**Kick-off: robotic glove for hand rehabilitation**

Our largest customer, a home-care distributor that sells under its own labels, wants a training glove for people whose right hand is weak after a stroke. They exercise at home, often with only the other hand to help. The set is the powered glove, a small table unit, a glove for the healthy left hand whose fist the weak hand copies, and a USB lead.

We plan 30,000 sets a year. The distributor reopens the price every year, so factory cost must start at 16 dollars a set and leave room to fall.

- **Movement:** close and open all five digits. Summed over its joints, the bend is at least 160° on index, middle and ring finger, 140° on the little finger and 90° on the thumb. A full close takes 8 s at most.
- **Strength:** at least 0.1 N m at each joint in the fist, and 0.05 N m for opening, close to straight.
- **Choice:** the user can leave any digit out of an exercise.
- **Safety:** one action, or a power cut, frees the hand, even if the controller hangs.
- **Fit:** a medium adult hand, with fingers about 23 mm apart at the knuckles. Nothing stands more than 30 mm above the back of the open hand.
- **Table unit:** within 150 × 95 × 60 mm with everything unplugged. Its top wipes clean.
- **Supply:** USB-C, 5 V, rated 5.7 W.
- **Mass:** 600 g at most for the set.
- **Left glove:** no cable in use, 4 hours on a charge, and it survives a clench of 100 N.

We have moulding, sewing, fabric cutting, laser cutting, painting, machining and board assembly in house. Our regular suppliers cover blow moulding, extrusion, castings, springs, pressed metal, rubber parts, motors, pumps and cable sets.

**Design reasoning**

**Pushing a finger closed and pulling it open**

The drive must work both ways, and must let go when power fails. Tendons are the first option. At a 10 mm lever, 0.1 N m takes 10 N, so each digit needs a cord on both sides and a winch. Five geared winches cost too much, and they hold the hand in a power cut. Air needs one pump for all digits, and venting frees them.

A silicone tube that curls under pressure collapses under suction, so it cannot open a hand. A bellows along the back of the digit does both jobs. I choose TPU bellows with a 17 mm crest and a 9.6 mm bore, which fit the 23 mm finger spacing. The mean diameter is 13.3 mm, so 100 kPa gives 0.1 × 139 mm² = 13.9 N. The axis lies 12 mm above the middle of the cloth.

Four folds make a group, 7 mm long when stacked and 12 mm as moulded, with a spring rate of about 0.5 N/mm. The worst group grows 12.3 mm in the fist and takes 0.5 × 7.3 = 3.7 N. The other 10.2 N give 0.12 N m. At -60 kPa the pull is 8.3 N. Close to straight the folds resist with 2.5 N, which leaves 5.8 N, or 0.07 N m.

**The back of the hand has to grow**

The cloth lies about 10 mm above the joint centres, so a 180° curl lengthens the back of a finger by 31 mm. A continuous plastic rail under the bellows would prevent that. Instead, every clip has its own 9 mm seat at 15 mm pitch, sewn down only at its middle. The neoprene between the stitches is free to stretch: about 86 mm on a long finger.

At 180° about 11.4 N is left for the cloth. Over 22 × 3 mm and at 0.42 MPa, that stretches it 41%, or 35 mm, which is enough. The little finger has only about 62 mm of free cloth, and I come back to it in the check.

Three tabs run from the webs between the digits across the palm and hook onto the wrist wrap. They hold the back panel down while the bellows push. Thinner 1.5 mm stalls carry the fingertips.

**One air line, five hand valves**

A solenoid valve for each digit would be convenient, but five at 1.2 W take 6 W, more than the whole supply rating. Hand-turned stopcocks take none and suit the cost aim. A plain one, shut under pressure or suction, would trap the air in its bellows, so these are venting ones. A groove in the plug opens the bellows to the room from 32° of the lever's turn, and the manifold is only shut off at 43°. Four stand in front of the manifold at 17.5 mm pitch. Their 25 mm levers would collide when two neighbours are shut, so alternate cocks stand 3 mm higher, and the 2.7 mm levers pass each other. The thumb's cock sits at the side, on its own loop of tube.

Inside the manifold, two welded ABS halves form the distributor. A relief valve opens at 100 kPa. If it sticks, the pump stalls at 130 kPa, and the halves are pushed apart with 0.13 × 55.4 × 5.8 = 42 N, spread along the weld.

The glove tubes have a 4 mm bore. A collar locks each feed tube on the barb at its bellows. The main hose is about 0.9 m long and ends in a plug that pulls out by hand.

**Free when the current stops**

Two three-way valves reverse the air. Both normally shut ports join the pump's delivery, and both normally open ports join its suction. One common port leads to the glove, the other to the room. Valve A closes the hand and valve B opens it. With neither energised, the glove reaches the room through the two open ports, whether it is under pressure or suction.

The power key has its own touch chip and switch for the pump and valve rail, so a hung controller cannot keep the hand shut.

**Packing the table unit**

The pump is 56 mm long. It lies in a foam sleeve on ribs, with a rubber bumper at each end. The valves are stacked, which puts their ports 13 mm apart, so bought branches reach both through short straight tubes.

The control board hangs under the lid, where three springs touch the back of a 2 mm acrylic panel. Touch keys leave no openings in that panel. A separate small board holds the USB-C socket low in the rear wall.

The supply lead has a larger plug than the pump and valve leads, so it does not fit their sockets. Each lead has enough slack for the lid to stand 60 mm above the tub.

**A fist as the command**

The left glove carries a flat case in a palm pocket. The closing fingers press a wide key onto a 1.6 N switch, and a 433 MHz transmitter reports it. The key rocks on two ribs, and five posts are there to take a clench off the switch and the cell. As drawn, they still stand 0.05 mm clear when the switch bottoms, so the switch takes part of it. A 70 mAh cell at 15 mA lasts 4.7 hours.

**What 30,000 sets ask of the parts**

Price pressure favours catalogue parts and repeated parts. The bellows come in two lengths: seven groups for the three long fingers, five for thumb and little finger. The pump, valves and stopcocks are bought.

One clip and one clip seat serve 26 places, or 780,000 of each a year, so moulding is the obvious process. The ABS clip is drawn along the bellows' axis, which forms its hooks without a slide. The seats are polypropylene. Cloth is cut on steel-rule dies, then folded and sewn. The case is ABS, with a silver-painted rim.

**Building and mending**

The cloth is sewn first, then the seats and tabs. Each bellows gets its inlet nipple, is laid on the seats, and is held by snapped clips. The distributor is welded, takes its tubes, and is screwed into the manifold. That is stuck to the wrap, and the feed tubes, collars and base blocks follow.

In the table unit, the USB board goes in first, then the piped valves and the pump. The lid is plugged in and closed with four screws from below; feet and panel go on last. The left glove's case is welded shut, so a worn cell means a new case.

To change a bellows, someone spreads the clip legs; no sewing is undone.

**Check against the memo**

- **Bend, long fingers and thumb:** met by calculation, at 180° and 100° against 160° and 90°.
- **Bend, little finger:** to be tested, with no margin. At 140° about 11 N stretches its 62 mm of cloth by 40%, or 24 mm, which is just what its back needs. The 160° that the layout allows needs the glove to slip on the hand. If the finger falls short of 140°, its cloth must be softer or thinner.
- **Strength:** met by calculation, with 0.12 N m closing and 0.07 N m opening, where 0.1 and 0.05 N m are asked. The fold stiffness still needs measuring.
- **Closing time:** to be tested. About 0.15 L of free air at 3 L/min takes 3 s, but the pump slows as pressure rises.
- **Leaving out a digit:** met, with five stopcocks.
- **Release:** met. A digit whose stopcock is open reaches the room through the two valves, and one that is shut off reaches it through the vent in its plug. No position of the lever closes both ways.
- **Fit:** not shown. The actuators of index, middle and ring finger start 23 mm apart, and the little finger's 25 mm from the ring finger's, but at the knuckle joints all have spread to about 26 mm, where the brief has 23 mm. Their spread must be narrowed, the little finger's actuator moved about 2 mm toward the ring finger's, and the glove then tested on hands, also when it is put on with the left hand alone.
- **Height on the hand:** met. The stops on the clips are highest, at 21 mm above the cloth, or 24 mm with the cloth. Where a stall laps under the back panel it is 25.5 mm, within the 30 mm.
- **Table unit:** met, at 130 × 83 × 52 mm within 150 × 95 × 60 mm.
- **Wipe-clean top:** met. The panel is flush, with a 0.2 mm joint round it and key rings only 0.3 mm deep.
- **Supply:** not yet shown while running. Pump and one valve take 4.2 W, which leaves 1.5 W of the 5.7 W for the electronics, whose draw still has to be added up. A sudden start of the motor would briefly take 7.7 W with a valve. The controller therefore starts it on 45% pulses, which take at most 0.45 × 6.5 = 2.9 W, or 4.1 W with the valve, and lengthens them gradually. Whether the motor then starts against full pressure is to be tested.
- **Mass:** met, at an estimated 534 g of the 600 g allowed.
- **Left glove:** 4 hours met with a new cell, at 4.7, and with no cable. Once the cell has lost about 14% of its capacity, it falls short at 15 mA. The transmitter therefore sleeps between messages; how far that lowers the 15 mA has to be measured. The 100 N clench is not shown: the key's posts must be lengthened to land before the switch bottoms, and the clench then tested.
- **Cost:** not costed. Hand stopcocks, two bellows lengths, catalogue air parts and the repeated clip serve it. The price of the venting stopcocks still has to be asked, and the whole set costed against the 16 dollars before release.

One more trade-off: full suction squeezes each stacked group by another 0.7 mm. Unchecked, that would bend a limp long finger back by about 13° in all, and a time limit fails if the controller hangs. So every clip, base block and tip anchor carries a bar that reaches over the folds, and the bars meet when the digit is straight. They have 0.2 mm of play, 32.5 mm above the joint centres. That leaves 0.35° at each of the seven groups, or 2.5° in all. How much the soft cloth under the seats adds is to be tested on hands.

design.py (build123d, millimetres) builds the pieces and their assembly, and ends with product, the parts list, where each made piece names the folder of its shop programs. Its other words: bodies: what moves as one, the first standing still; joins: how the copies of a body hold; joints: a tree, each at 0 in the pose drawn; stops: copies that meet at the end of a range; followers: pushed along until they touch; cables: drawn only; order: each copy with the way it comes from, and how far; show: about six seconds of the product at work; stands: false if it is held, hung or bolted down; mounted: what a wall, door or bench holds; slings: cloth or cord fast to two bodies; limbs: a latch, tab or flap that bends as part of its piece; yearly: how many are made in a year; spec: the ratings, loads, sizes and flows of such a product; drives: what moves each axis; tools: tool points with their payload. Part 1 of 3:

FILE: design.py
"""Pneumatic hand rehabilitation glove, right hand, with its pump unit, mirror glove and USB lead."""

import math
from itertools import accumulate

from build123d import *


# ---- Training glove: x toward the little finger, y toward the fingertips, z out of the back of the hand, 0 under the manifold's middle
GLOVE = Pos(125.5, -45, 250) * Rot(48, 0, 0) * Rot(0, 0, 36.5) * Rot(0, 8, 0)
UP, DOWN = (Align.CENTER, Align.CENTER, Align.MIN), (Align.CENTER, Align.CENTER, Align.MAX)
BACK = Rot(0, 0, 180)
CLOTH = 3  # soft neoprene with a stretch facing
STALL_CLOTH = 1.5  # thinner neoprene of the finger stalls
LINING = 1  # stretch knit of the mirror glove's pocket and thumb, and hook tape

# Actuator: y along the digit from the middle of its base block, z = 0 on the cloth
PITCH = 15  # from clip to clip
CLIP_LONG, CLIP_WIDE, CLIP_HIGH, CLIP_SHOULDER = 8, 16, 18, 4
BLOCK_LONG, BLOCK_SHOULDER = 16, 1.2
ANCHOR_FRONT, ANCHOR_TOE, NOSE_WALL = 9.3, 5, 1.5  # the tip anchor's sloping nose
ANCHOR_SLIT = 1.3  # frees its legs from the nose, so that they can spring over the lugs
PAD_WIDE, PAD_THICK, PAD_MARGIN, PAD_R = 20, 1.4, 0.5, 1.5  # each clip has a stiff seat of its own, and only the cloth between them bends and stretches
TACK_AT, TACK_D, TACK_PITCH, TACK_RECESS = 8, 1.2, 2.6, 0.4  # a seat is sewn on like a button, through moulded holes on each side
TIP_LIP = 1.2  # rises in front of the anchor
SADDLE_WIDE, SADDLE_LONG, SADDLE_HIGH, SADDLE_WALL, LUG_AT, LUG = 12.4, 6.5, 7.2, 1.3, 4, 0.5  # snap lugs inside the clip
PLAY, HOOK_GAP = 0.1, 0.2
DRAFT = 1
AIR_Z = 10.5  # the bellows' axis over the cloth
CREST_D, NECK_D, BORE_D, SKIN = 17, 11.6, 9.6, 0.7
FOLDS, GROUP, FREE_GROUP = 4, PITCH - CLIP_LONG, 12  # folds in a group, its length when they are stacked, and as it is moulded
FOLD_GAP = 0.05  # with the digit straight, crests and clips lie on each other: full suction would shorten a group by 0.7 mm more, and bend a finger back by nearly 2 degrees there, without the stop bars
CUFF_BORE, SPIGOT_D, SPIGOT_BARB, SPIGOT_DEEP, SPIGOT_BORE = 9, 9.3, 10.4, 7, 6.8  # the bellows' one open end is stretched 3 % over a spigot, and 16 % over its two barbs
BLOCK_BORE, FLANGE_D = 11.7, 11.3  # base block and base seat squeeze that stretched cuff, 12.2 across, onto the barbs, and steady the nipple by its flanges
FORK_AT, FORK_THICK, FORK_HALF = 2, 1.3, 5  # a fork on each end seat holds the nipple, or the knob on the bellows' closed tip
STEM_D, STEM_GROOVE, STEM_HEAD = 6.5, 1.6, 1.4
GATE_FLAT = 0.5  # on the nipple's flanges, so that the gate's stub clears the block
GRIP = 0.05  # saddle and clip close this much on an empty neck, and a socket on its plug
JOINT_Z = -CLOTH / 2  # the actuator bends about its cloth
STOP_BAR_WIDE, STOP_BAR_Z, STOP_BAR_GAP = 6, (19.4, 21), 0.2  # bars over the folds, which meet when the digit is straight, and keep suction from bending it back
STOP_BAR_REACH = (PITCH - STOP_BAR_GAP) / 2  # from the middle of a clip

# Folds of the cloth over the edges of the hand: where the fold starts, its heading, its angle and its inside radius
THUMB_FOLD = ((-58.6, 44.8), 44, 50, 3)
LITTLE_FOLD = ((21, 69), 3, 90, 6)
THUMB_OUT = 23.5  # from the fold to the actuator
THUMB_EDGE = 11  # cloth outside the thumb's actuator
FINGER_BASES = {"index": (-43.4, 66, 19.7), "middle": (-20.8, 67.8, 13.2), "ring": (1.8, 64.3, 6.3), "little": (27, 68, 5)}  # x, y, spread
DIGITS = ("thumb", "index", "middle", "ring", "little")
GROUPS = {"thumb": 5, "index": 7, "middle": 7, "ring": 7, "little": 5}
TIP_AT = {"thumb": 94, "index": 126, "middle": 131, "ring": 131, "little": 101}  # end of the cloth
FINGER_HALF = 11
WEBS = {("index", "middle"): (52, 55), ("middle", "ring"): (55.5, 60.5), ("ring", "little"): (47, 45)}  # where the web ends, along each of the two fingers
WEB_R = 2
PANEL_TURN = 11  # the back panel is cut along the fingers' mean direction, in which its neoprene stretches most
THUMB_WEB = [(-66.8, 93), (-67, 86, 12), (-73.9, 79.4, 14), (-82, 76, 10)]  # corners of the web between thumb and index
INDEX_WEB_AT = 35
WRAP_SEAM = [(-60, 58.5), (-53.5, 63)]  # where blue meets black on the back of the hand; it runs on under the middles of the base seats, which are sewn to both
SIDE_SEAM = 8.5  # the same seam, along the thumb
KNUCKLE_EDGES = (-56, -22.3, 6.2, 30.5, 60)  # across the back panel, from one knuckle to the next; the webs stretch there
STITCH, THREAD_D = 2, 0.6  # pitch and thread of the seams
THUMB_CUFF, LITTLE_CUFF = 66, -80  # the wrap's rear edge
PALM_Z = -42  # outer face of the inner palm flap
HOOKS = Pos(-20, 17) * Rot(0, 0, 44)  # where the flaps overlap
TAB_Z, TAB_LYING, TAB_RISE, TAB_PATCH = PALM_Z - 2 * (LINING + CLOTH), 38, 20, (28, 11)  # three tabs run from the webs over the palm, and hook on the wrap
THUMB_TAB, FINGER_TAB = (28, 14, 22, 44), (15, 8, 18, 77)  # width on the palm, width at the web, lap under the back panel, length of the slope
TAB_ROOTS = {"thumb": (-62.5, 76, 19), "index": (-51.4, 117.5, 17), "middle": (-22.4, 122, 11)}  # x, y and heading at each web
STALLS = {"thumb": (12, 17), "index": (11, 16), "middle": (11, 16), "ring": (11, 16), "little": (11, 15)}  # each reaches this far toward +x from its actuator, and is this deep
STALL_FROM = {"thumb": 3, "index": 5, "middle": 5, "ring": 5, "little": 4}  # the group of folds under which it begins
STALL_LAP, STALL_JOGGLE, STALL_RAKE = 12, 54, 4  # its tongue under the back panel and that tongue's slope; its mouth is cut back where the finger creases
HEM, HEM_R, SEAM_GAP = 3, 1.2, 0.1

# A digit bends at all of its folds, 20 to 32 degrees at each group; here that bend is gathered at the group over each of the wearer's joints
# Each bellows is one blow moulding from cuff to closed tip; it is drawn in one length for each joint
# The back is one cut, with the thumb, the webs and the knuckles; each stall carries it on to the tip, from a lapped seam under the folds
FINGER_JOINTS = (("knuckle", 2, 65), ("middle joint", 5, 65), ("end joint", 7, 50))
JOINTS = {"thumb": (("knuckle", 1, 32), ("end joint", 4, 68)), "index": FINGER_JOINTS, "middle": FINGER_JOINTS, "ring": FINGER_JOINTS,
          "little": (("knuckle", 2, 80), ("middle joint", 4, 80))}
ROOT_GROUPS, TIP_GROUPS = 3, 2  # in the first length of bellows, and in each after it

# Manifold, stopcocks and tubes
TUBE_D, TUBE_BORE = 6, 4
BARB_D, BARB_BEAD, BARB_BORE, BARB_LONG = 4.3, 4.8, 2, 6  # for 4 mm bore tube
COLLAR_D, COLLAR_LONG, NIPPLE_OUT = 13, 3, BLOCK_LONG / 2  # the barb starts at the block's rear face, so the collar there lies wholly past its bead and locks the tube
MANIFOLD_WIDE, MANIFOLD_LONG, MANIFOLD_HIGH, MANIFOLD_WALL = 66, 35, 14, 1.5
MANIFOLD_FRONT_R, MANIFOLD_REAR_R = 4, 9
LABEL_INSET, LABEL_THICK = 2, 0.5
MANIFOLD_SCREW_Y, MANIFOLD_SEAT, MANIFOLD_WELL = 10.5, 3.6, 2.2
HOSE_CLAMP_AT, HOSE_SQUEEZE = 5.6, 0.2  # ribs of the base and the cover clamp the hose and the thumb loop on their barbs
COCK_PITCH, COCK_Y = 17.5, 22
COCK_Z = (8.5, 5.5)  # neighbours stand at two heights, so that their levers pass each other
FRONT_PORTS = [((k - 1.5) * COCK_PITCH, COCK_Z[k % 2]) for k in range(4)]
REAR_PORTS = [(-18, 7), (18, 7)]  # thumb loop, hose
GALLERY_WIDE, GALLERY_HIGH, GALLERY_HALF, GALLERY_WALL = 60, 10.4, 3.5, 2.3
GALLERY_Z, GALLERY_STEP, STEP_LEAD = MANIFOLD_WALL + GALLERY_HIGH / 2, 0.95, 0.2  # the step in which its halves are welded, and that step's lead-in
DIRECTOR = (0.3, 0.7)  # height and base of the 90 degree energy director on the tongue, and under the sensor's lid
COCK_D, COCK_PLUG, COCK_REACH = 8, 5.4, 10.3
COCK_VENT_WIDE, COCK_VENT_AT = 3.2, 1.7  # the plug's vent groove, and its floor's distance from the axis: it opens at 32 degrees, and the manifold is shut off at 43
LEVER_LONG, LEVER_WIDE, LEVER_HUB, LEVER_THICK, LEVER_Z = 25, 4, 9, 2.7, 9.2
THUMB_COCK = Pos(-64.5, -11, -13) * Rot(-8, 0, 0) * Rot(0, -160, 0)  # its lever lies behind the tube
THUMB_LOOP = [(-17, -34, 6.5), (-23, -55, 3.5), (-41, -63.5, -0.5), (-58.5, -53, -5)]
HOSE_BY_HAND = [(20, -32, 7), (30, -55, 4), (42, -80, -8)]  # in the glove's frame
HOSE_BY_TABLE = [(226, -56, 172), (244, -10, 80), (256, 80, 14), (246, 175, 3.8), (180, 234, 3.4), (90, 220, 3.4), (0, 182, 3.4), (-74, 140, 3.6), (-119, 92, 7.5)]
PLUG_STEM, PLUG_LONG, PLUG_GRIP, PLUG_RIB, PLUG_CORE, PLUG_BORE, PLUG_WAIST = 6.3, 9.5, 12.5, 9.5, 7, 2, 4
PILOT_D, PILOT_LONG, PORT_LEAD = 8.2, 3.4, 0.5  # a pilot on the plug fills the hole in the tub's wall, which the 7.2 mm O-ring passes untouched
LATCH_X, LATCH_THICK, LATCH_HIGH, LATCH_ROOT, LATCH_AT, LATCH_HOOK = 6.8, 1.2, 4, 6, 3.6, 0.7  # an arm on each side of the plug catches behind the tub's wall
SEAL_BORE, SEAL_CORD, SEAL_GROOVE, SEAL_AT = 4, 1.5, 2, 6.8  # O-ring 4 x 1.5

# ---- Pump unit: z = 0 is the table, y runs away from the user
UNIT = Pos(-135, 0, 0)
UNIT_LONG, UNIT_WIDE, UNIT_HIGH, UNIT_R = 130, 83, 52, 26
WALL, FOOT_D, FOOT_HIGH = 2.5, 10, 2
FLOOR = FOOT_HIGH + WALL
TUB_INSET, TUB_SHOULDER, TUB_TOP, TUB_TAPER, TUB_EDGE = 1.5, 44.5, 48, 8, 6
RIM_WIDE, RIM_LOW, RIM_LIP, LIP_THICK = 4.7, 47.5, 44.6, 1.4
DECK, PANEL_THICK = 50, 2
PANEL = (UNIT_LONG - 2 * (RIM_WIDE + 0.2), UNIT_WIDE - 2 * (RIM_WIDE + 0.2), UNIT_R - RIM_WIDE - 0.2)
KEYS, KEY_D, KEY_R, GROOVE = [(45, 19), (45, 0), (45, -19)], 12, 3, 0.3  # mode, power, strength
VENTS_AT, VENTS, VENT_PITCH, VENT = (13, -15.5), 6, 4, (24, 2.2)
TOWERS, TOWER_TOP = [(x, y) for x in (-38, 38) for y in (-24, 24)], 34
BOARD_X, BOARD_HALF, BOARD_Z, BOARD_THICK, BOARD_NOTCH = (-12, 52), 28, 40, 1.6, 8
BOARD_SCREWS, BOARD_HOLE = [(-8, -17), (-8, 17), (48, -9.5), (48, 9.5)], 2.4
DISPLAY_AT, DISPLAY = (7, 0), (25, 19, 8)
SPRING_D, SPRING_WIRE, SPRING_FREE, SPRING_FITTED = 7, 0.4, 11, DECK - BOARD_Z - BOARD_THICK
SOCKETS = {"pump": (-6, 24), "supply": (4, 23.5), "valve A": (14, 24), "valve B": (24, 24)}  # under the board
SOCKET_HIGH, LEAD_PLUG_HIGH, LEAD_PITCH, CORE_D = 6, 8, 2, 1.1  # JST PH for the pump and the valves, which share one pin-out
SUPPLY_SOCKET, SUPPLY_PLUG_HIGH, SUPPLY_PITCH = (7.4, 5.75, 7), 9.8, 2.5  # JST XH for the supply: its plug is too large for the other three sockets
SUPPLY_NOSE, SUPPLY_KEY, SUPPLY_OFFSET, SUPPLY_LEAD_IN = (5.7, 4.1, 4.7), (1, 3.5), 0.5, 0.3  # the plug's nose; width and pitch of its two keys; the body's middle behind the pins
LEAD_LOOPS = {  # each lead has the slack for the lid to stand 60 mm over the tub while it is plugged in
    "pump": [(-13, 19.5, 25.5), (-19.5, 11, 36), (-34, 10, 40), (-52, 7, 32), (-56, -8.5, 25), (-47.5, -18, 19.5)],
    "supply": [(-4, 25.5, 24), (-12.5, 31.5, 30.5), (-18.5, 32, 41), (-30, 28.5, 43.5), (-31, 21.5, 32.5), (-20, 20.5, 22.5)],
    "valve A": [(15.5, 21.5, 27), (22.5, 11.5, 24), (22, 11.5, 14.5), (15.5, 19.5, 13.5), (6, 17, 20.5), (-8.5, 14.5, 21), (-14, 19, 19.5), (-11, 25, 15.5), (-4.5, 22.5, 12.5)],
    "valve B": [(28.5, 21, 26), (40.5, 14.5, 29.5), (37.5, 5, 33), (26, 8.5, 33), (16.5, 19.5, 29.5), (3, 22, 27), (-2.5, 19.5, 25.5)],
}
USB_BOARD_AT, USB_BOARD, USB_SCREWS, USB_PADS = (-19.5, 25.1, 9.5), (23, 14), [(-8.5, -1), (8.5, -1)], [(-1.6, -4.8), (1.6, -4.8)]
USB_PORT, PORTS_FROM = (13, 7.4), 30.5  # clears the grip of a USB-C plug
PUMP = Pos(-1, -17, 19.5)  # the motor's front face
MOTOR_TAGS, TAG_LONG = 16, 2.5
MOTOR_D, MOTOR_LONG, PUMP_D, CRANK_LONG, CARRIER_LONG, HEAD_LONG = 24.4, 31, 27, 14, 5, 6
CUP_CIRCLE, CUP_D, ROCK, TIE_CIRCLE, TIE_D, TIE_SUNK = 6, 9, 9, 11.3, 1.8, 2
PUMP_PORTS = {"delivery": (-1, 6.5), "suction": (-1, -6.5)}
BUMPER_AT, BUMPER_GAP, STOP_THICK = (-9.5, 14.5), 0.2, 1.6  # y and z of the rubber bumper on the rib at each end of the pump
SLEEVE_THICK, SLEEVE_LONG, SLEEVE_SQUEEZE, CRADLES = 2, 28, 0.65, (-28, -18, -6)
AIR_X, AIR_LINE = 10, (6.7, 12)  # x of the valves' heads and the air socket; y of both valves, and z of the lower one
VALVE_HEAD, VALVE_COIL, VALVE_WIDE, VALVE_HIGH = 8, 20, 13, 15
PIPE_D, PIPE_BORE, NOZZLE = 5, 3, (3.6, 3.9, 5.5)  # silicone tube, and its barbs
SHORT_PIPE = 2 * NOZZLE[2]
NOZZLE_BORE, BRANCH_HUB, RELIEF_HUB, RELIEF_CAP = 2, 2.5, 3, 12
SUCTION_WAY = [(-23, 26, 19.5), (-10, 31, 22), (9, 23.5, 22.5), (30, 18.5, 20), (43.5, 11, 17.5), (47.5, 0.5, 15), (43, -12, 13.5)]
AIR_SOCKET_AT = AIR_LINE[0] + VALVE_HIGH / 2 + SHORT_PIPE
AIR_SOCKET_D, AIR_SOCKET_LONG, AIR_SOCKET_BORE, FLANGE_AT, FLANGE = 9, 6.8, 6.6, 1.5, 1.5
SOCKET_THROAT, AIR_PLUG_AT = 1.7, 36.3

# ---- Mirror glove, for the left hand: it lies back up, on the sensor in its palm; y from the cuff to the fingers
MIRROR_WIDE, MIRROR_LONG, MIRROR_THICK, MIRROR_CLOTH, CUFF = 85, 138, 15, 2, 6
SLITS, SLIT_WIDE, SLIT_LONG = (-22, 0, 22), 3.2, 24
THUMB_GAP = (22, 62)  # the side seam is open here, for the thumb
SLEEVE_X, SLEEVE_LAP = 31, 10  # there the thumb sleeve turns down round the edge, and laps on the palm
SLEEVE_FOLD, SLEEVE_MOUTH = ((-7.5, 47), (19, 15)), (7, 70.5)  # it lies folded over the back: its creased edge, and the other corner of its mouth
BACK_SEAM = (-34, 34, 66, 101)  # a stitched panel on the back
PALM_PAD_Y, SENSOR_POCKET = 82, (62, 27)  # the pocket on the palm is stretched over the sensor, and open toward the fingers
CASE, CASE_WALL, LID_THICK, KEY_PROUD = (60, 24, 7), 1.2, 1.6, 0.8  # the sensor in that pocket
CASE_FILLET = CASE_WALL / 2  # between its floor and its walls; outside, one wall more
BED_RIBS, BED_PITCH, BED_RIB = 7, 3, (55, 0.7, 0.4)  # low ribs on the floor carry the board clear of that fillet
SENSOR_BED = CASE_WALL + BED_RIB[2]
POCKET_DEEP = CASE[2] + LID_THICK + KEY_PROUD + LINING
MIRROR = Pos(74.5, -15.5, POCKET_DEEP - LINING) * Rot(0, 0, -4.4)
SENSOR_BOARD, SWITCH_AT, SWITCH_WIDE, SWITCH_HIGH, SWITCH_TRAVEL = (57.2, 21.2, 1), (3, 6.3), 5.2, 1.5, 0.3
KEY_HALF, KEY_HINGE, KEY_TIP, KEY_SLOT, KEY_GAP, KEY_TURN = 25, -9.5, 9, 1, 0.2, 1.8  # nearly all of the lid is the palm key
KEY_BAR, KEY_STRAP = (46, 4.5), (3, 5, 1)  # its raised bar, and the leaf at each end that returns it
KEY_HEELS, HEEL_THICK = [(-21, 7.5), (11.1, 12.6)], 1.2  # it rocks on these ribs, which stand on the board and take a clench off the leaves
KEY_STOPS = [(-23, 4.2), (-16.8, 4), (-2.8, 8), (24.1, 6.6), (24, -1.8)]  # posts that land on the board as the switch bottoms, clear of the cell and the solder pads
CORNER_POSTS = (55.3, 19.3)  # their pitch: they centre the lid in the case's corners, with 0.1 of play each way
CELL_AT, CELL, CELL_PADS = (-10, -2.7), (31.5, 10, 3), [(10, -2), (10, -5)]
CHARGE_AT, CHARGE_OUT, LAMP_AT = 19, 1.2, 9.5  # the USB-C socket overhangs the board, to 0.3 behind the case's face; the charging lamp

# ---- USB lead, bundled
USB_A = Pos(-2, 63, 3.75) * Rot(0, 0, 17)  # the front of each plug's grip
USB_C = Pos(17.2, 67, 3.1) * Rot(0, 0, -5)
USB_A_SHELL, USB_A_GRIP = (12, 12, 4.5), (15, 20, 7.5)  # USB type A
USB_C_SHELL, USB_C_GRIP = (8.25, 6.65, 2.4), (11, 18, 6.2)  # USB type C
LEAD_D, LEAD_RELIEF, LEAD_TIE = 3, 3, (8.2, 33, 4.1)
LEAD_PATH = [(6.5, 33, 2.4), (2, 21, 1.7), (-2.5, 7, 1.7), (1, -6, 1.7), (10, -9, 1.7), (17.5, 2, 1.7), (15, 19, 4), (9.9, 33, 5.8), (19, 42, 6.2), (26, 58, 2), (24, 76, 1.7), (13, 79, 1.7),
             (8.3, 69, 3), (9, 57, 8.2), (9, 46, 9.4), (6.5, 33, 5.8), (4.5, 21, 5.2), (1.5, 9, 4.8), (3, 0.5, 4.8), (8, -2, 4.8), (12.5, 2, 4.5), (12.5, 11, 2.2), (10.5, 22, 1.7), (9.9, 33, 2.4)]


# ================================================================ Places and outlines

def clip_at(k):
    """Distance along a digit to the middle of its k-th clip; the last is the tip anchor."""
    return BLOCK_LONG / 2 - CLIP_LONG / 2 + k * PITCH


def over_fold(angle, radius, thick=CLOTH):
    """From where a fold starts to where it ends: x runs on along the cloth, z = 0 is its outer face. A negative angle folds outward."""
    centre = -radius - thick if angle > 0 else radius
    return Pos(0, 0, centre) * Rot(0, angle, 0) * Pos(0, 0, -centre)


THUMB_SIDE = Pos(*THUMB_FOLD[0]) * Rot(0, 0, THUMB_FOLD[1] + 180)  # x outward, y toward the wrist
LITTLE_SIDE = Pos(*LITTLE_FOLD[0]) * Rot(0, 0, LITTLE_FOLD[1])  # x outward, y toward the fingertips
DIGIT = {"thumb": THUMB_SIDE * over_fold(*THUMB_FOLD[2:]) * Pos(THUMB_OUT, 0) * Rot(0, 0, 180),
         **{name: Pos(x, y) * Rot(0, 0, spread) for name, (x, y, spread) in FINGER_BASES.items()}}


def spot(place, x, y, z=0):
    return (place * Pos(x, y, z)).position


def way(place, x, y, z):
    return spot(place, x, y, z) - place.position


def plan(place, x, y):
    return tuple(spot(place, x, y))[:2]


def outline(corners):
    """A face through corners (x, y) or (x, y, radius)."""
    with BuildSketch() as face:
        with BuildLine():
            Polyline([c[:2] for c in corners], close=True)
        make_face()
        for radius in sorted({c[2] for c in corners if len(c) > 2}):
            fillet([v for v in face.vertices() if any(c[2:] == (radius,) and math.dist(c[:2], (v.X, v.Y)) < 0.001 for c in corners)], radius)
    flat = face.face()
    return flat if flat.normal_at().Z > 0 else -flat


def band(x0, x1, y0, y1, radius=None):
    return [(x, y, radius) if radius else (x, y) for x, y in ((x0, y0), (x1, y0), (x1, y1), (x0, y1))]


def centred(wide, long, radius=None):
    return band(-wide / 2, wide / 2, -long / 2, long / 2, radius)


def open_end(wide, long, radius):
    """Square at y = 0, and rounded at its far end."""
    return [(-wide / 2, 0), (wide / 2, 0), (wide / 2, long, radius), (-wide / 2, long, radius)]


def wing_solids(place, folds, thick):
    """A wing is a place and its folds. A fold is an angle, an inside radius, its ends, the length of the flat after it, that flat's corners, and wings of its own."""
    for angle, radius, (y0, y1), length, corners, *wings in folds:
        section = Face(Wire.make_polygon([spot(place, 0, y, z) for y, z in ((y0, 0), (y1, 0), (y1, -thick), (y0, -thick))]))
        yield Solid.revolve(section, abs(angle), Axis(spot(place, 0, 0, -radius - thick if angle > 0 else radius), way(place, 0, angle, 0)))
        place = place * over_fold(angle, radius, thick)
        yield Solid.extrude(place * outline(corners), way(place, 0, 0, -thick))
        for side, more in wings:
            yield from wing_solids(place * side, more, thick)
        place = place * Pos(length, 0)


def sheet(pattern):
    """Cloth cut to a pattern, under z = 0. A pattern has a thickness, the corners of the part that stays flat, holes, and wings."""
    thick = pattern["thick"]
    with BuildPart() as cloth:
        extrude(outline(pattern["flat"]), thick, dir=(0, 0, -1))
        for wing in pattern.get("wings", ()):
            for solid in wing_solids(*wing, thick):
                add(solid)
        for x, y, d in pattern.get("holes", ()):
            with Locations((x, y, -thick / 2)):
                Cylinder(d / 2, thick, mode=Mode.SUBTRACT)
    return cloth.part


def pad_face(corners, deep, inset):
    """The outline of a pocket; its open end runs on past y = 0."""
    with BuildSketch() as rim:
        add(outline([(c[0], c[1] or -2 * deep, *c[2:]) for c in corners]))
        if inset:
            offset(amount=-inset, kind=Kind.INTERSECTION)
    return rim.sketch


def pad(corners, deep, edge, inset=0):
    """The shape that a pocket is stretched over, under z = 0."""
    with BuildPart() as shape:
        extrude(pad_face(corners, deep, inset), deep - inset, dir=(0, 0, -1))
        fillet(shape.faces().sort_by(Axis.Z)[0].edges(), edge - inset)
    return shape.part


def pocket(corners, deep, edge):
    with BuildPart() as cloth:
        add(pad(corners, deep, edge))
        extrude(pad_face(corners, deep, -HEM), LINING, dir=(0, 0, -1))
        add(pad(corners, deep, edge, LINING), mode=Mode.SUBTRACT)
        fillet(cloth.faces().sort_by(Axis.Z)[-1].inner_wires()[0].edges(), HEM_R)
        split(bisect_by=Plane.XZ, keep=Keep.BOTTOM)
    return cloth.part


# ================================================================ Cloth of the training glove

def joint_at(digit, k):
    """Distance along a digit to its k-th joint."""
    return clip_at(JOINTS[digit][k][1]) - PITCH / 2


def seam_at(digit):
    """Distance along a digit to where its stall begins."""
    return clip_at(STALL_FROM[digit]) - PITCH / 2


def finger_edge(finger, side):
    """One edge of a finger of the back panel, from its web, if it has one there, to its stall."""
    webs = [(side * FINGER_HALF, web[side < 0], WEB_R) for pair, web in WEBS.items() if pair[side < 0] == finger]
    return [(*plan(DIGIT[finger], x, y), *radius) for x, y, *radius in [*webs, (side * FINGER_HALF, seam_at(finger))]]


ON_PANEL = Rot(0, 0, -PANEL_TURN)
SEAM_LINE = [plan(THUMB_SIDE, 0, -SIDE_SEAM), *WRAP_SEAM, *[plan(DIGIT[finger], TACK_AT, 0) for finger in DIGITS[1:-1]], plan(DIGIT["little"], FINGER_HALF, 0)]
THUMB_SEAM = [(0, -SIDE_SEAM), (THUMB_OUT - PAD_WIDE / 2, -SIDE_SEAM), (THUMB_OUT - PAD_WIDE / 2, 0), (THUMB_OUT + THUMB_EDGE, 0)]
BACK_OUTLINE = [*SEAM_LINE, *[c for finger in DIGITS[:0:-1] for c in finger_edge(finger, 1) + finger_edge(finger, -1)[::-1]],
                plan(DIGIT["index"], -FINGER_HALF, INDEX_WEB_AT), *THUMB_WEB, plan(THUMB_SIDE, 0, -seam_at("thumb"))]
SIDE_R, PALM_R = 4, 10
THUMB_FLAP, LITTLE_FLAP = (42, 62), (46, 70)  # width and length on the palm
LITTLE_EAR, LITTLE_EDGE = [(TUBE_D / 2, -20), (FINGER_HALF, -10)], -24  # the wrap reaches under the little finger's base seat, and turns down behind it


def palm_flap(cuff, front, long):
    return [(0, cuff), (long, cuff, 16), (long, front, 16), (0, front)]


def thumb_wing():
    """The thumb's side of the wrist wrap: down the slope that carries its actuator, round the ball of the thumb, and across the palm."""
    (angle, radius), (wide, long), slope = THUMB_FOLD[2:], THUMB_FLAP, THUMB_OUT + THUMB_EDGE + HEM
    ball = (spot(over_fold(angle, radius), slope, 0).Z - PALM_Z) / (1 + math.cos(math.radians(angle))) - CLOTH
    return THUMB_SIDE, [(angle, radius, (THUMB_CUFF, -SIDE_SEAM), slope, [*THUMB_SEAM[:-1], (slope, 0), (slope, THUMB_CUFF), (0, THUMB_CUFF)]),
                        (180 - angle, ball, (THUMB_CUFF, THUMB_CUFF - wide), long, palm_flap(THUMB_CUFF, THUMB_CUFF - wide, long))]


def little_wing():
    """Its other side: down the edge of the hand, and across the palm over the first flap."""
    (angle, radius), (wide, long) = LITTLE_FOLD[2:], LITTLE_FLAP
    wall, front = LINING - PALM_Z - radius - PALM_R - CLOTH, LITTLE_CUFF + wide
    return LITTLE_SIDE, [(angle, radius, (LITTLE_CUFF, LITTLE_EDGE), wall, [(0, LITTLE_CUFF), (wall, LITTLE_CUFF), (wall, front), (4, LITTLE_EDGE), (0, LITTLE_EDGE)]),
                         (180 - angle, PALM_R, (LITTLE_CUFF, front), long, palm_flap(LITTLE_CUFF, front, long))]


def tab_turn(slope):
    """From where a palm tab leaves the wrap to where it rises between the digits."""
    return over_fold(TAB_RISE, 2 * PALM_R) * Pos(slope, 0) * over_fold(90 - TAB_RISE, SIDE_R)


def palm_tab(wide, root, lap, slope):
    """Runs from the palm up through a web, and turns back under the back panel, where a box stitch holds its lap."""
    half, neck, riser = wide / 2, root / 2, tab_turn(slope).position.Z - TAB_Z - 3 * CLOTH
    return {"thick": CLOTH, "flat": [(0, -half), (0, half), (-TAB_LYING, half, half - 0.2), (-TAB_LYING, -half, half - 0.2)],
            "wings": [(Location(), [(TAB_RISE, 2 * PALM_R, (-half, half), slope, [(0, -half), (slope / 2, -half), (slope, -neck), (slope, neck), (slope / 2, half), (0, half)]),
                                    (90 - TAB_RISE, SIDE_R, (-neck, neck), riser, band(0, riser, -neck, neck)),
                                    (90, CLOTH, (-neck, neck), lap, [(0, -neck), (lap, -neck, 2), (lap, neck, 2), (0, neck)])])]}


def stall_back(digit):
    """The back of a stall: y = 0 is where the back panel ends, and it is folded down at its edge toward -x."""
    long, half = TIP_AT[digit] - seam_at(digit), (STALLS[digit][0] + FINGER_HALF) / 2
    edge, radius = (THUMB_OUT + HEM, 22) if digit == "thumb" else (FINGER_HALF, half - 0.5)
    rear = [(PAD_WIDE / 2, STALL_START), (PAD_WIDE / 2, 0), (edge, 0)] if digit == "thumb" else [(edge, STALL_START)]
    return [(-STALL_HALF, STALL_START), *rear, (edge, long, radius), (-STALL_HALF, long, half - HEM)]


def stall(digit):
    """One blank: back, side and belly. The side runs on round the tip and is sewn between the other two; a tongue laps under the back panel."""
    t, (inner, deep), long = STALL_CLOTH, STALLS[digit], TIP_AT[digit] - seam_at(digit)
    half, wall, tongue = (inner + FINGER_HALF) / 2, deep - 4 * t, (-STALL_HALF, STALL_HALF)
    tip, rear, lip = half - long, -STALL_START, -STALL_START - STALL_RAKE  # y runs toward the wrist on the side and the belly
    top, bottom = SEAM_GAP - t, wall + t - SEAM_GAP
    side = [(0, rear), (wall, lip), (wall, tip + HEM), (bottom, tip), (top, tip), (0, tip + HEM)]
    round_tip = Pos(0, tip) * Rot(0, 0, -90), [(180, half - t, (top, bottom), 0, [(0, top), (rear - tip, top), (lip - tip, bottom), (0, bottom)])]
    belly = [(0, lip), (inner + STALL_HALF, lip), (inner + STALL_HALF, -long, half - 0.5), (0, -long, half - HEM)]
    return {"thick": t, "flat": stall_back(digit),
            "wings": [(Pos(-STALL_HALF, 0) * BACK, [(90, t, (tip + HEM, rear), wall, side, round_tip), (90, t, (tip + HEM, lip), 0, belly)]),
                      (Pos(0, STALL_START) * Rot(0, 0, -90), [(STALL_JOGGLE, t, tongue, JOGGLE_FLAT, band(0, JOGGLE_FLAT, *tongue)),
                                                              (-STALL_JOGGLE, t, tongue, 0, [(0, -STALL_HALF), (STALL_LAP, -STALL_HALF, 2), (STALL_LAP, STALL_HALF, 2), (0, STALL_HALF)])])]}


STALL_HALF = FINGER_HALF - 2 * STALL_CLOTH
JOGGLE_FLAT = (CLOTH - 3 * STALL_CLOTH * (1 - math.cos(math.radians(STALL_JOGGLE)))) / math.sin(math.radians(STALL_JOGGLE))
STALL_START = 3 * STALL_CLOTH * math.sin(math.radians(STALL_JOGGLE)) + JOGGLE_FLAT * math.cos(math.radians(STALL_JOGGLE)) - 0.5
TABS = {digit: Pos(x, y, TAB_Z) * Rot(0, 0, heading + 90) * Rot(180, 0, 0) * Pos(-tab_turn((THUMB_TAB if digit == "thumb" else FINGER_TAB)[-1]).position.X, 0)
        for digit, (x, y, heading) in TAB_ROOTS.items()}
PATTERNS = {
    "back_panel": {"thick": CLOTH, "flat": [(*plan(ON_PANEL, x, y), *radius) for x, y, *radius in BACK_OUTLINE],
                   "wings": [(ON_PANEL * THUMB_SIDE, [(*THUMB_FOLD[2:], (-seam_at("thumb"), -SIDE_SEAM), 0, [*THUMB_SEAM, *[(x, -seam_at("thumb")) for x in (THUMB_OUT + THUMB_EDGE, 0)]])])]},
    "wrist_wrap": {"thick": CLOTH,
                   "flat": [*SEAM_LINE[::-1], plan(THUMB_SIDE, 0, THUMB_CUFF), plan(LITTLE_SIDE, 0, LITTLE_CUFF), plan(LITTLE_SIDE, 0, LITTLE_EDGE + CLOTH), *[plan(DIGIT["little"], *corner) for corner in LITTLE_EAR]],
                   "holes": [(0, MANIFOLD_SCREW_Y, 6)],  # a driver reaches the manifold's screw from inside
                   "wings": [thumb_wing(), little_wing()]},
    "thumb_stall": stall("thumb"),
    "index_stall": stall("index"),
    "long_stall": stall("middle"),
    "little_stall": stall("little"),
    "hook_tape": {"thick": LINING, "flat": band(-12, 12, -10, 10, 3)},
    "thumb_tab": palm_tab(*THUMB_TAB),
    "finger_tab": palm_tab(*FINGER_TAB),
    "hook_patch": {"thick": LINING, "flat": centred(*TAB_PATCH, 2)},
}


def make_back_panel():
    return sheet(PATTERNS["back_panel"])


def make_wrist_wrap():
    return sheet(PATTERNS["wrist_wrap"])


def make_thumb_stall():
    return sheet(PATTERNS["thumb_stall"])


def make_index_stall():
    return sheet(PATTERNS["index_stall"])


def make_long_stall():
    return sheet(PATTERNS["long_stall"])


def make_little_stall():
    return sheet(PATTERNS["little_stall"])


def make_hook_tape():
    return sheet(PATTERNS["hook_tape"])


def make_thumb_tab():
    return sheet(PATTERNS["thumb_tab"])


def make_finger_tab():
    return sheet(PATTERNS["finger_tab"])


def make_hook_patch():
    return sheet(PATTERNS["hook_patch"])


# ================================================================ Actuators

def bellows(groups, cuffed=False, closed=False):
    """Bought: a length of bellows with its folds stacked, and its cuff as moulded. y = 0 is the middle of the clip that it starts in."""
    bore, neck, crest, pitch, end = BORE_D / 2, NECK_D / 2, CREST_D / 2, GROUP / FOLDS, groups * PITCH
    outside, inside, turn = [(neck, 0)], [(bore, 0)], (pitch - FOLD_GAP) / 2 - 0.01
    if cuffed:
        outside, inside = ([(r, -CLIP_LONG / 2), (r, SPIGOT_DEEP - CLIP_LONG / 2), (wide, CLIP_LONG / 2 - PLAY)] for r, wide in ((CUFF_BORE / 2 + neck - bore, neck), (CUFF_BORE / 2, bore)))
    for group in range(groups):
        for k in range(FOLDS):
            rear = CLIP_LONG / 2 + group * PITCH + k * pitch + FOLD_GAP / 2
            front = rear + pitch - FOLD_GAP
            outside += [(bore + SKIN if k else neck, rear), (crest, rear, turn), (crest, front, turn), (bore + SKIN if k < FOLDS - 1 else neck, front)]
            inside += [(bore, rear + SKIN, SKIN), (crest - SKIN, rear + SKIN, turn - SKIN), (crest - SKIN, front - SKIN, turn - SKIN), (bore, front - SKIN, SKIN)]
    groove = end + FORK_AT - STEM_GROOVE / 2
    knob = groove + STEM_GROOVE
    tip = [(neck, groove), (STEM_D / 2, groove), (STEM_D / 2, knob), (neck - 0.3, knob), (neck - 0.3, knob + STEM_HEAD, 0.5), (0, knob + STEM_HEAD), (0, groove - STEM_HEAD), (bore, groove - STEM_HEAD)]
    with BuildPart() as piece:
        with BuildSketch():
            add(outline(outside + (tip if closed else [(neck, end), (bore, end)]) + inside[::-1]))
        revolve(axis=Axis.Y)
    return piece.part


def make_bellows_root():
    return bellows(ROOT_GROUPS, cuffed=True)


def make_bellows_middle():
    return bellows(TIP_GROUPS)


def make_bellows_tip():
    return bellows(TIP_GROUPS, closed=True)


def mirrored(half):
    return half + [(-c[0], *c[1:]) for c in half[::-1]]


SEATS = {  # the length of its saddle and the bore that it cradles, the pad's two ends, and where it is tacked
    "base_seat": (BLOCK_LONG - 2, BLOCK_BORE, (-BLOCK_LONG / 2 - PAD_MARGIN, BLOCK_LONG / 2 + PAD_MARGIN), (-4.5, 4.5)),
    "clip_seat": (SADDLE_LONG, NECK_D - GRIP, (-CLIP_LONG / 2 - PAD_MARGIN, CLIP_LONG / 2 + PAD_MARGIN), (0,)),
    "tip_seat": (SADDLE_LONG + 1, NECK_D - GRIP, (-CLIP_LONG / 2 - PAD_MARGIN, ANCHOR_FRONT + 2 * TIP_LIP), (0, 7)),
}


def saddle(long, bore):
    """Cradles the bellows' neck, and has a lug along each side"""
    side, waist = SADDLE_WIDE / 2, SADDLE_WIDE / 2 - LUG - PLAY
    with BuildPart() as piece:
        with BuildSketch(Plane.XZ):
            add(outline(mirrored([(waist, 0), (waist, LUG_AT), (side, LUG_AT), (side, LUG_AT + 1), (waist, SADDLE_HIGH)])))
            with Locations((0, AIR_Z)):
                Circle(bore / 2, mode=Mode.SUBTRACT)
        extrude(amount=long, both=True)
        extrude(outline(centred(PAD_WIDE, long)), AIR_Z, taper=DRAFT, mode=Mode.INTERSECT)
    return piece.part


def seat_hollows(name):
    """The hollow under a seat's saddle, and the holes that it is sewn through."""
    long, bore, _, tacks = SEATS[name]
    with BuildPart() as room:
        extrude(outline(centred(SADDLE_WIDE - 2 * (LUG + PLAY + SADDLE_WALL), long - 2 * SADDLE_WALL)), AIR_Z - bore / 2 - SADDLE_WALL, taper=DRAFT)
        with Locations(*[(0, y) for y in tacks]):
            with GridLocations(2 * TACK_AT, TACK_PITCH, 2, 2):
                Cylinder(TACK_D / 2, PAD_THICK - TACK_RECESS, align=UP)
    return room.part


def seat(name):
    """A pad that is sewn on the cloth, with a hollow saddle; the thread lies in a recess under the clip's leg."""
    long, bore, ends, tacks = SEATS[name]
    with BuildPart() as piece:
        extrude(outline(band(-PAD_WIDE / 2, PAD_WIDE / 2, *ends, PAD_R)), PAD_THICK)
        with BuildSketch(Plane.XY.offset(PAD_THICK)):
            with Locations(*[(0, y) for y in tacks]):
                with GridLocations(PAD_WIDE, 0, 2, 1):
                    Rectangle(PAD_WIDE - 2 * (TACK_AT - TACK_D), TACK_PITCH + 2 * TACK_D)
        extrude(amount=-TACK_RECESS, mode=Mode.SUBTRACT)
        add(saddle(long, bore))
        add(seat_hollows(name), mode=Mode.SUBTRACT)
    return piece.part


def fork(y):
    """Stands across a saddle, in the groove of the bellows' knob or of the inlet nipple"""
    with BuildPart() as piece:
        extrude(Pos(0, y, LUG_AT) * outline(centred(2 * FORK_HALF, FORK_THICK)), AIR_Z - LUG_AT, taper=DRAFT / 2)
        with Locations((0, y, AIR_Z)):
            Cylinder(STEM_D / 2 + PLAY, 2 * FORK_THICK, rotation=(90, 0, 0), mode=Mode.SUBTRACT)
    return piece.part


def make_base_seat():
    with BuildPart() as piece:
        add(seat("base_seat"))
        add(fork(-FORK_AT))
    return piece.part


def make_clip_seat():
    return seat("clip_seat")


def make_tip_seat():
    """Its lip keeps the anchor from sliding off."""
    lip = ANCHOR_FRONT + PLAY
    with BuildPart() as piece:
        add(seat("tip_seat"))
        add(fork(FORK_AT))
        extrude(outline(band(1.5 - CLIP_WIDE / 2, CLIP_WIDE / 2 - 1.5, lip, lip + TIP_LIP)), PAD_THICK + TIP_LIP)
    return piece.part


def clip_face(shoulder):
    return Plane.XZ * outline(mirrored([(CLIP_WIDE / 2, PAD_THICK), (CLIP_WIDE / 2, CLIP_HIGH, shoulder)]))


def clip_room(bore=NECK_D - GRIP):
    """Inside a clip: an arch over the neck, and two legs whose hooks snap under the saddle's lugs."""
    inner, hook = SADDLE_WIDE / 2 + PLAY, SADDLE_WIDE / 2 - LUG
    with BuildSketch(Plane.XZ) as room:
        add(outline(mirrored([(inner, 0), (inner, PAD_THICK), (hook, LUG_AT - 1), (hook, LUG_AT - HOOK_GAP), (inner, LUG_AT - HOOK_GAP), (inner, AIR_Z - 1), ((bore - GRIP) / 2, AIR_Z)])))
        with Locations((0, AIR_Z)):
            Circle(bore / 2)
    return room.sketch


def arch(shoulder, long, room):
    with BuildPart() as piece:
        extrude(clip_face(shoulder), long / 2, both=True, taper=DRAFT / 2)
        extrude(room, long / 2, both=True, taper=-DRAFT / 2, mode=Mode.SUBTRACT)
    return piece.part


def stop_bar(parting, foot, ends):
    """Stands on a clip's roof and reaches over the folds; foot and bar are drafted from the mould's parting to each of their ends."""
    low, high = STOP_BAR_Z
    with BuildPart() as piece:
        for wide, z0, z1, reach in ((STOP_BAR_WIDE - 1, CLIP_HIGH - 1, high - 0.5, foot), (STOP_BAR_WIDE, low, high, ends)):
            face = Pos(0, parting) * (Plane.XZ * outline(band(-wide / 2, wide / 2, z0, z1)))
            for y in reach:
                extrude(face, y - parting, dir=(0, 1, 0), taper=DRAFT / 2)
    return piece.part


def make_clip():
    with BuildPart() as piece:
        add(arch(CLIP_SHOULDER, CLIP_LONG, clip_room()))
        add(stop_bar(0, (-3.5, 3.5), (-STOP_BAR_REACH, STOP_BAR_REACH)))
    return piece.part


def make_base_block():
    with BuildPart() as piece:
        add(arch(BLOCK_SHOULDER, BLOCK_LONG, clip_room(BLOCK_BORE)))
        add(stop_bar(0, (7.5,), ((BLOCK_LONG + GROUP - STOP_BAR_GAP) / 2,)))
    return piece.part


def nose_slope(inset=0):
    """All that lies in front of the anchor's nose, or of a face inset behind it."""
    brow = CLIP_LONG / 2 + ANCHOR_SLIT + NOSE_WALL
    with BuildPart() as room:
        with BuildSketch(Plane.YZ):
            add(outline([(ANCHOR_FRONT - inset, 0), (2 * ANCHOR_FRONT, 0), (2 * ANCHOR_FRONT, CLIP_HIGH), (brow - inset, CLIP_HIGH), (ANCHOR_FRONT - inset - PLAY, ANCHOR_TOE)]))
        extrude(amount=CLIP_WIDE, both=True)
    return room.part


def anchor_room():
    """The slit between the anchor's legs and its nose, and the hollow of the nose; both are open underneath."""
    legs, side = CLIP_LONG / 2, CLIP_WIDE / 2 - NOSE_WALL
    with BuildPart() as room:
        extrude(outline(mirrored([(PAD_WIDE / 2, legs), (PAD_WIDE / 2, legs + ANCHOR_SLIT), (side, legs + ANCHOR_SLIT), (side, ANCHOR_FRONT)])), AIR_Z + NECK_D / 2, taper=DRAFT / 2)
        add(nose_slope(NOSE_WALL), mode=Mode.SUBTRACT)
    return room.part


def make_tip_anchor():
    """A clip with a nose that hangs from its roof."""
    rear = Pos(0, -CLIP_LONG / 2)
    with BuildPart() as piece:
        extrude(rear * clip_face(CLIP_SHOULDER), CLIP_LONG / 2 + ANCHOR_FRONT, dir=(0, 1, 0), taper=DRAFT / 2)
        extrude(rear * clip_room(), CLIP_LONG + ANCHOR_SLIT / 2, dir=(0, 1, 0), taper=DRAFT / 2, mode=Mode.SUBTRACT)
        add([nose_slope(), anchor_room()], mode=Mode.SUBTRACT)
        add(stop_bar(-CLIP_LONG / 2, (-0.5,), (-STOP_BAR_REACH, -1)))
    return piece.part


def barb_line(y, sign=1, d=BARB_D, bead=BARB_BEAD, long=BARB_LONG):
    """The outline of a hose barb that starts at y."""
    return [(r, y + sign * along) for r, along in ((d / 2, 0), (d / 2, long - 2.8), (bead / 2, long - 2.4), (d / 2 - 0.15, long))]


def barb(d=BARB_D, bead=BARB_BEAD, long=BARB_LONG):
    """A solid hose barb along +y."""
    with BuildPart() as piece:
        with BuildSketch():
            add(outline([(0, 0), *barb_line(0, 1, d, bead, long), (0, long)]))
        revolve(axis=Axis.Y)
    return piece.part


NIPPLE_HEAD = -FORK_AT - STEM_GROOVE / 2 - STEM_HEAD


def make_inlet_nipple():
    """Lies in the base block, whose middle is y = 0: a spigot with two barbs for the bellows, the groove for the fork, a rear flange, and the barb for the tube"""
    stem, ridge, flange, neck, waist = SPIGOT_D / 2, SPIGOT_BARB / 2, FLANGE_D / 2, STEM_D / 2, BARB_BEAD / 2
    front, rear, root = STEM_GROOVE / 2 - FORK_AT, -STEM_GROOVE / 2 - FORK_AT, -NIPPLE_OUT
    spigot = [(SPIGOT_BORE / 2 - 0.1, 0), (SPIGOT_BORE / 2, SPIGOT_DEEP), (CUFF_BORE / 2 - 0.1, SPIGOT_DEEP),
              (ridge, 5.2), (ridge, 4.9), (stem, 4.8), (stem, 3.8), (ridge, 2.4), (ridge, 2.1), (stem, 2), (stem, 0)]
    with BuildPart() as piece:
        with BuildSketch():
            add(outline([*spigot, (flange, 0), (flange, front + 0.04), (neck, front), (neck, rear), (flange, rear - 0.04), (flange, NIPPLE_HEAD),
                         (waist, NIPPLE_HEAD - 0.05), (waist, root + STEM_HEAD + 0.05), (flange, root + STEM_HEAD), (flange, root + 0.1),
                         *barb_line(root, -1), (BARB_BORE / 2, root - BARB_LONG), (BARB_BORE / 2 + 0.2, 0)]))
        revolve(axis=Axis.Y)
        with Locations((flange, root / 2)):
            Box(2 * GATE_FLAT, NIPPLE_OUT + 1, FLANGE_D, mode=Mode.SUBTRACT)
    return piece.part


def make_inlet_collar():
    """Is pushed along the tube and over the barb's bead, which a pull on the tube then wedges it against; y = 0 is its front face."""
    bore, rim = (TUBE_D - GRIP) / 2, COLLAR_D / 2
    with BuildPart() as piece:
        with BuildSketch():
            add(outline([(bore + 0.5, 0), (rim, 0), (rim - 0.05, 1.2 - COLLAR_LONG), (bore + 1.2, -COLLAR_LONG), (bore, -COLLAR_LONG), (bore, -0.8)]))
        revolve(axis=Axis.Y)
    return piece.part


# ================================================================ Manifold and stopcocks

def manifold_face(inset=0):
    x, y = MANIFOLD_WIDE / 2 - inset, MANIFOLD_LONG / 2 - inset
    return outline([(-x, -y, MANIFOLD_REAR_R - inset), (x, -y, MANIFOLD_REAR_R - inset), (x, y, MANIFOLD_FRONT_R - inset), (-x, y, MANIFOLD_FRONT_R - inset)])


def manifold_room(inset=MANIFOLD_WALL):
    with BuildPart() as room:
        extrude(manifold_face(inset), MANIFOLD_HIGH - LABEL_THICK - inset, taper=DRAFT)
    return room.part


def manifold_notch(x, z, y):
    """The way for one tube through the cover's wall, open downward."""
    half = TUBE_D / 2 + 0.4
    with BuildPart() as notch:
        with BuildSketch(Plane.XZ.offset(-y)):
            add(outline([(x - half - 0.5, 0), (x + half + 0.5, 0), (x + half, z + half, half - 0.1), (x - half, z + half, half - 0.1)]))
        extrude(amount=2 * MANIFOLD_WALL, both=True)
    return notch.part


def hose_clamp(x, z, z0, z1):
    """Half of the clamp on a rear tube, between its barb's bead and the distributor"""
    with BuildPart() as piece:
        add(rib(x, -HOSE_CLAMP_AT, TUBE_D + 3, 1.2, z0, z1))
        with Locations((x, -HOSE_CLAMP_AT, z)):
            Cylinder(TUBE_D / 2 - HOSE_SQUEEZE, 3, rotation=(90, 0, 0), mode=Mode.SUBTRACT)
    return piece.part


def make_manifold_cover():
    roof = MANIFOLD_HIGH - LABEL_THICK - MANIFOLD_WALL
    with BuildPart() as piece:
        extrude(manifold_face(), MANIFOLD_HIGH, taper=DRAFT)
        fillet(piece.faces().sort_by(Axis.Z)[-1].edges(), 1)
        add(manifold_room(), mode=Mode.SUBTRACT)
        extrude(Pos(0, 0, MANIFOLD_HIGH - LABEL_THICK) * manifold_face(LABEL_INSET), LABEL_THICK, mode=Mode.SUBTRACT)
        for ports, y in ((FRONT_PORTS, MANIFOLD_LONG / 2), (REAR_PORTS, -MANIFOLD_LONG / 2)):
            for x, z in ports:
                add(manifold_notch(x, z, y), mode=Mode.SUBTRACT)
        add([hose_clamp(x, z, roof, z + 0.8) for x, z in REAR_PORTS])
        with Locations((0, MANIFOLD_SCREW_Y, MANIFOLD_SEAT), (0, -MANIFOLD_SCREW_Y, MANIFOLD_SEAT)):  # screw bosses
            Cone(2.3, 2.45, roof - MANIFOLD_SEAT, align=UP)
            Cone(0.9, 0.85, 6.5, align=UP, mode=Mode.SUBTRACT)
    return piece.part


def make_manifold_base():
    """Lies inside the cover's rim, and is bonded to the wrap"""
    with BuildPart() as piece:
        extrude(manifold_face(MANIFOLD_WALL + 0.15), MANIFOLD_WALL)
        with Locations((0, MANIFOLD_SCREW_Y), (0, -MANIFOLD_SCREW_Y)):
            Cone(3.8, 3.7, MANIFOLD_SEAT, align=UP)
            Cone(2.45, 2.35, MANIFOLD_WELL, align=UP, mode=Mode.SUBTRACT)
            Cylinder(1.25, MANIFOLD_SEAT, align=UP, mode=Mode.SUBTRACT)
        with Locations(*[(x, side * (GALLERY_HALF + 0.65), MANIFOLD_WALL) for side, out in ((-1, 8), (1, COCK_PITCH)) for x in (-out, out)]):  # locate the distributor
            Box(5, 1, 2.5, align=UP)
        add([hose_clamp(x, z, MANIFOLD_WALL, z - 0.8) for x, z in REAR_PORTS])
    return piece.part


def make_manifold_label():
    return sheet(PATTERNS["manifold_label"])


def gallery_face(inset):
    return Plane.XZ * Pos(0, GALLERY_Z) * outline(centred(GALLERY_WIDE - 2 * inset, GALLERY_HIGH - 2 * inset, 2.5 - inset))


def gallery_room():
    return extrude(gallery_face(GALLERY_WALL), GALLERY_HALF - GALLERY_WALL, dir=(0, 1, 0), mode=Mode.PRIVATE)

def distributor_half(ports):
    """Half of the air gallery under the manifold's cover, with its barbs along +y"""
    with BuildPart() as piece:
        with BuildSketch(Plane.XY.offset(GALLERY_Z)):
            Rectangle(GALLERY_WIDE, 2 * GALLERY_HALF)
        extrude(amount=GALLERY_HIGH / 2, both=True, taper=DRAFT / 2)
        fillet(piece.edges().filter_by(Axis.Y).filter_by(lambda edge: abs(edge.center().Z - GALLERY_Z) > 1), 2.5)
        split(bisect_by=Plane.XZ, keep=Keep.BOTTOM)
        with Locations(*[(x, GALLERY_HALF - 0.1, z) for x, z in ports]):
            add(barb(long=BARB_LONG + 0.1))
        add(gallery_room(), mode=Mode.SUBTRACT)
        with Locations(*[Location((x, GALLERY_HALF - GALLERY_WALL, z), (-90, 0, 0)) for x, z in ports]):
            Cone(BARB_BORE / 2 + 0.05, BARB_BORE / 2 - 0.05, GALLERY_WALL + BARB_LONG, align=UP, mode=Mode.SUBTRACT)
    return piece.part


def make_distributor_front():
    """Its step has a lead-in, and is 0.1 wider and deeper than the tongue, which leaves room for the melt."""
    with BuildPart() as piece:
        add(distributor_half(FRONT_PORTS))
        extrude(gallery_face(GALLERY_STEP), GALLERY_STEP, dir=(0, 1, 0), mode=Mode.SUBTRACT)
        loft([gallery_face(GALLERY_STEP - STEP_LEAD), Pos(0, STEP_LEAD) * gallery_face(GALLERY_STEP)], ruled=True, mode=Mode.SUBTRACT)
    return piece.part


def make_distributor_rear():
    """The ridge on its tongue is the energy director: only that touches the step at first, and it melts down until the rims meet."""
    (high, base), tip, middle = DIRECTOR, GALLERY_STEP - PLAY, (GALLERY_STEP + PLAY + GALLERY_WALL) / 2
    with BuildPart() as ridge:
        for side, mode in ((-1, Mode.ADD), (1, Mode.SUBTRACT)):
            loft([Pos(0, -tip) * gallery_face(middle + side * base / 2), Pos(0, -tip - high) * gallery_face(middle + side * 0.04)], ruled=True, mode=mode)
    with BuildPart() as piece:
        add(distributor_half(REAR_PORTS))
        extrude(gallery_face(GALLERY_STEP + PLAY) - gallery_face(GALLERY_WALL), tip, dir=(0, -1, 0))
        add(ridge.part)
    return piece.part


def make_stopcock_body():
    """Bought: a barrel about z, with a barb each way along y, and a 240 degree rim that stops the lever."""
    with BuildPart() as piece:
        Cylinder(COCK_D / 2, 9)
        Cylinder(2.6, 2 * (COCK_REACH - BARB_LONG), rotation=(90, 0, 0))
        with PolarLocations(0, 2):
            add(Pos(0, COCK_REACH - BARB_LONG) * barb())
        with Locations((0, 0, 4.5)):
            Cylinder(COCK_D / 2, 1.5, arc_size=240, align=None)
        Cylinder(COCK_PLUG / 2, 14, mode=Mode.SUBTRACT)
        Cylinder(BARB_BORE / 2, 2 * COCK_REACH, rotation=(90, 0, 0), mode=Mode.SUBTRACT)
    return piece.part


def make_stopcock_lever():
    """Bought: the plug, open when its lever lies along the tube. Turned across it, its groove vents the barb toward +y through the hollow of the lever."""
    with BuildPart() as piece:
        with Locations((0, 0, -5.3)):
            Cylinder(COCK_PLUG / 2, 5.3 + LEVER_Z, align=UP)
            Cylinder(COCK_PLUG / 2 + 0.4, 0.8, align=UP)  # snapped through the barrel
        with Locations(Location((0, 0, 4.5), (0, 0, 240))):
            Cylinder(COCK_D / 2, 1.5, arc_size=30, align=None)
        with Locations((0, 0, 6.1)):
            Cylinder(COCK_D / 2 - 0.4, LEVER_Z - 6.1, align=UP)
        with BuildSketch(Plane.XY.offset(LEVER_Z)) as lever:
            SlotOverall(LEVER_LONG, LEVER_WIDE, rotation=90)
            Circle(LEVER_HUB / 2)
            fillet(lever.vertices().filter_by(lambda v: abs(math.hypot(v.X, v.Y) - LEVER_HUB / 2) < 0.01 and abs(v.Y) > 1), 5)
        extrude(amount=LEVER_THICK)
        fillet(piece.faces().sort_by(Axis.Z)[-1].edges(), 0.7)
        with Locations((0, 0, 4)):
            Cone(1.6, 2.4, LEVER_Z + LEVER_THICK - 4, align=UP, mode=Mode.SUBTRACT)
        Cylinder(BARB_BORE / 2, COCK_D, rotation=(90, 0, 0), mode=Mode.SUBTRACT)
        with BuildSketch(Plane.XZ):  # the vent groove, and its window into the hollow
            add(outline([(COCK_VENT_AT, -BARB_BORE / 2), (3, -BARB_BORE / 2), (3, 5.6), (1, 5.6), (1, 4.2), (COCK_VENT_AT, 4.2)]))
        extrude(amount=COCK_VENT_WIDE / 2, both=True, mode=Mode.SUBTRACT)
    return piece.part


def curve(points, leaves, arrives):
    """The line that a soft tube takes through points."""
    points = [Vector(p) for p in points]
    lengths = [0, *accumulate((b - a).length for a, b in zip(points, points[1:]))]
    return Edge.make_spline(points, [leaves, arrives], parameters=lengths, scale=False)


def two_bends(start, end, leaves, arrives):
    """The line that a short tube takes: two arcs, as wide as its ends allow."""
    def arcs(share):
        span, both, turn = end - start, leaves + arrives * share, 2 * share * (1 - leaves.dot(arrives))
        reach = (math.sqrt(span.dot(both) ** 2 + turn * span.dot(span)) - span.dot(both)) / turn
        middle = ((start + leaves * reach) * share + end - arrives * reach * share) / (1 + share)
        return [Edge.make_tangent_arc(start, leaves, middle), Edge.make_tangent_arc(end, -arrives, middle)]
    return max((arcs(1.1 ** k) for k in range(-10, 11)), key=lambda pair: min(arc.radius for arc in pair))


def tube_line(start, end, through=(), lap=BARB_LONG):
    """From barb to barb; each is a place at a barb's root, with y along the barb. Through one point it runs in arcs, through more in a free curve."""
    a, b, leaves, arrives = spot(start, 0, lap), spot(end, 0, lap), way(start, 0, 1, 0), way(end, 0, -1, 0)
    with BuildLine() as path:
        last = Line(start.position, a)
        if len(through) == 1:
            last = TangentArc(a, through[0], tangent=leaves)
        add(curve([a, *through, b], leaves, arrives) if len(through) > 1 else two_bends(last @ 1, b, last % 1, arrives))
        Line(b, end.position)
    return path.wire()


def tube(start, end, through=(), d=TUBE_D, bore=TUBE_BORE, lap=BARB_LONG):
    line = tube_line(start, end, through, lap)
    with BuildPart() as piece:
        with BuildSketch(Plane(start.position, z_dir=way(start, 0, 1, 0))):
            Circle(d / 2)
            Circle(bore / 2, mode=Mode.SUBTRACT)
        sweep(path=line)
    return piece.part


def straight_tube(long, d=TUBE_D, bore=TUBE_BORE):
    with BuildPart() as piece:
        with BuildSketch(Plane.XZ):
            Circle(d / 2)
            Circle(bore / 2, mode=Mode.SUBTRACT)
        extrude(amount=-long)
    return piece.part


PATTERNS["manifold_label"] = {"thick": LABEL_THICK, "flat": [(sx * (MANIFOLD_WIDE / 2 - LABEL_INSET - 0.15), sy * (MANIFOLD_LONG / 2 - LABEL_INSET - 0.15), (MANIFOLD_FRONT_R if sy > 0 else MANIFOLD_REAR_R) - LABEL_INSET)
                                                             for sx, sy in ((-1, -1), (1, -1), (1, 1), (-1, 1))]}
COCK = {"thumb": THUMB_COCK, **{digit: Pos(x, COCK_Y, z) for digit, (x, z) in zip(DIGITS[1:], FRONT_PORTS)}}
COCK_ROOT = COCK_REACH - BARB_LONG
REAR_BARBS = [Pos(x, -GALLERY_HALF, z) * BACK for x, z in REAR_PORTS]


def feed_tube(digit):
    return tube(COCK[digit] * Pos(0, COCK_ROOT), DIGIT[digit] * Pos(0, -NIPPLE_OUT, AIR_Z) * BACK)


def make_thumb_tube():
    return feed_tube("thumb")


def make_index_tube():
    return feed_tube("index")


def make_middle_tube():
    return feed_tube("middle")


def make_ring_tube():
    return feed_tube("ring")


def make_little_tube():
    return feed_tube("little")


def make_link_tube():
    return straight_tube(COCK_Y - COCK_ROOT - GALLERY_HALF)


def make_thumb_loop():
    return tube(REAR_BARBS[0], THUMB_COCK * Pos(0, -COCK_ROOT) * BACK, [(REAR_PORTS[0][0], -MANIFOLD_LONG / 2, REAR_PORTS[0][1]), *THUMB_LOOP])
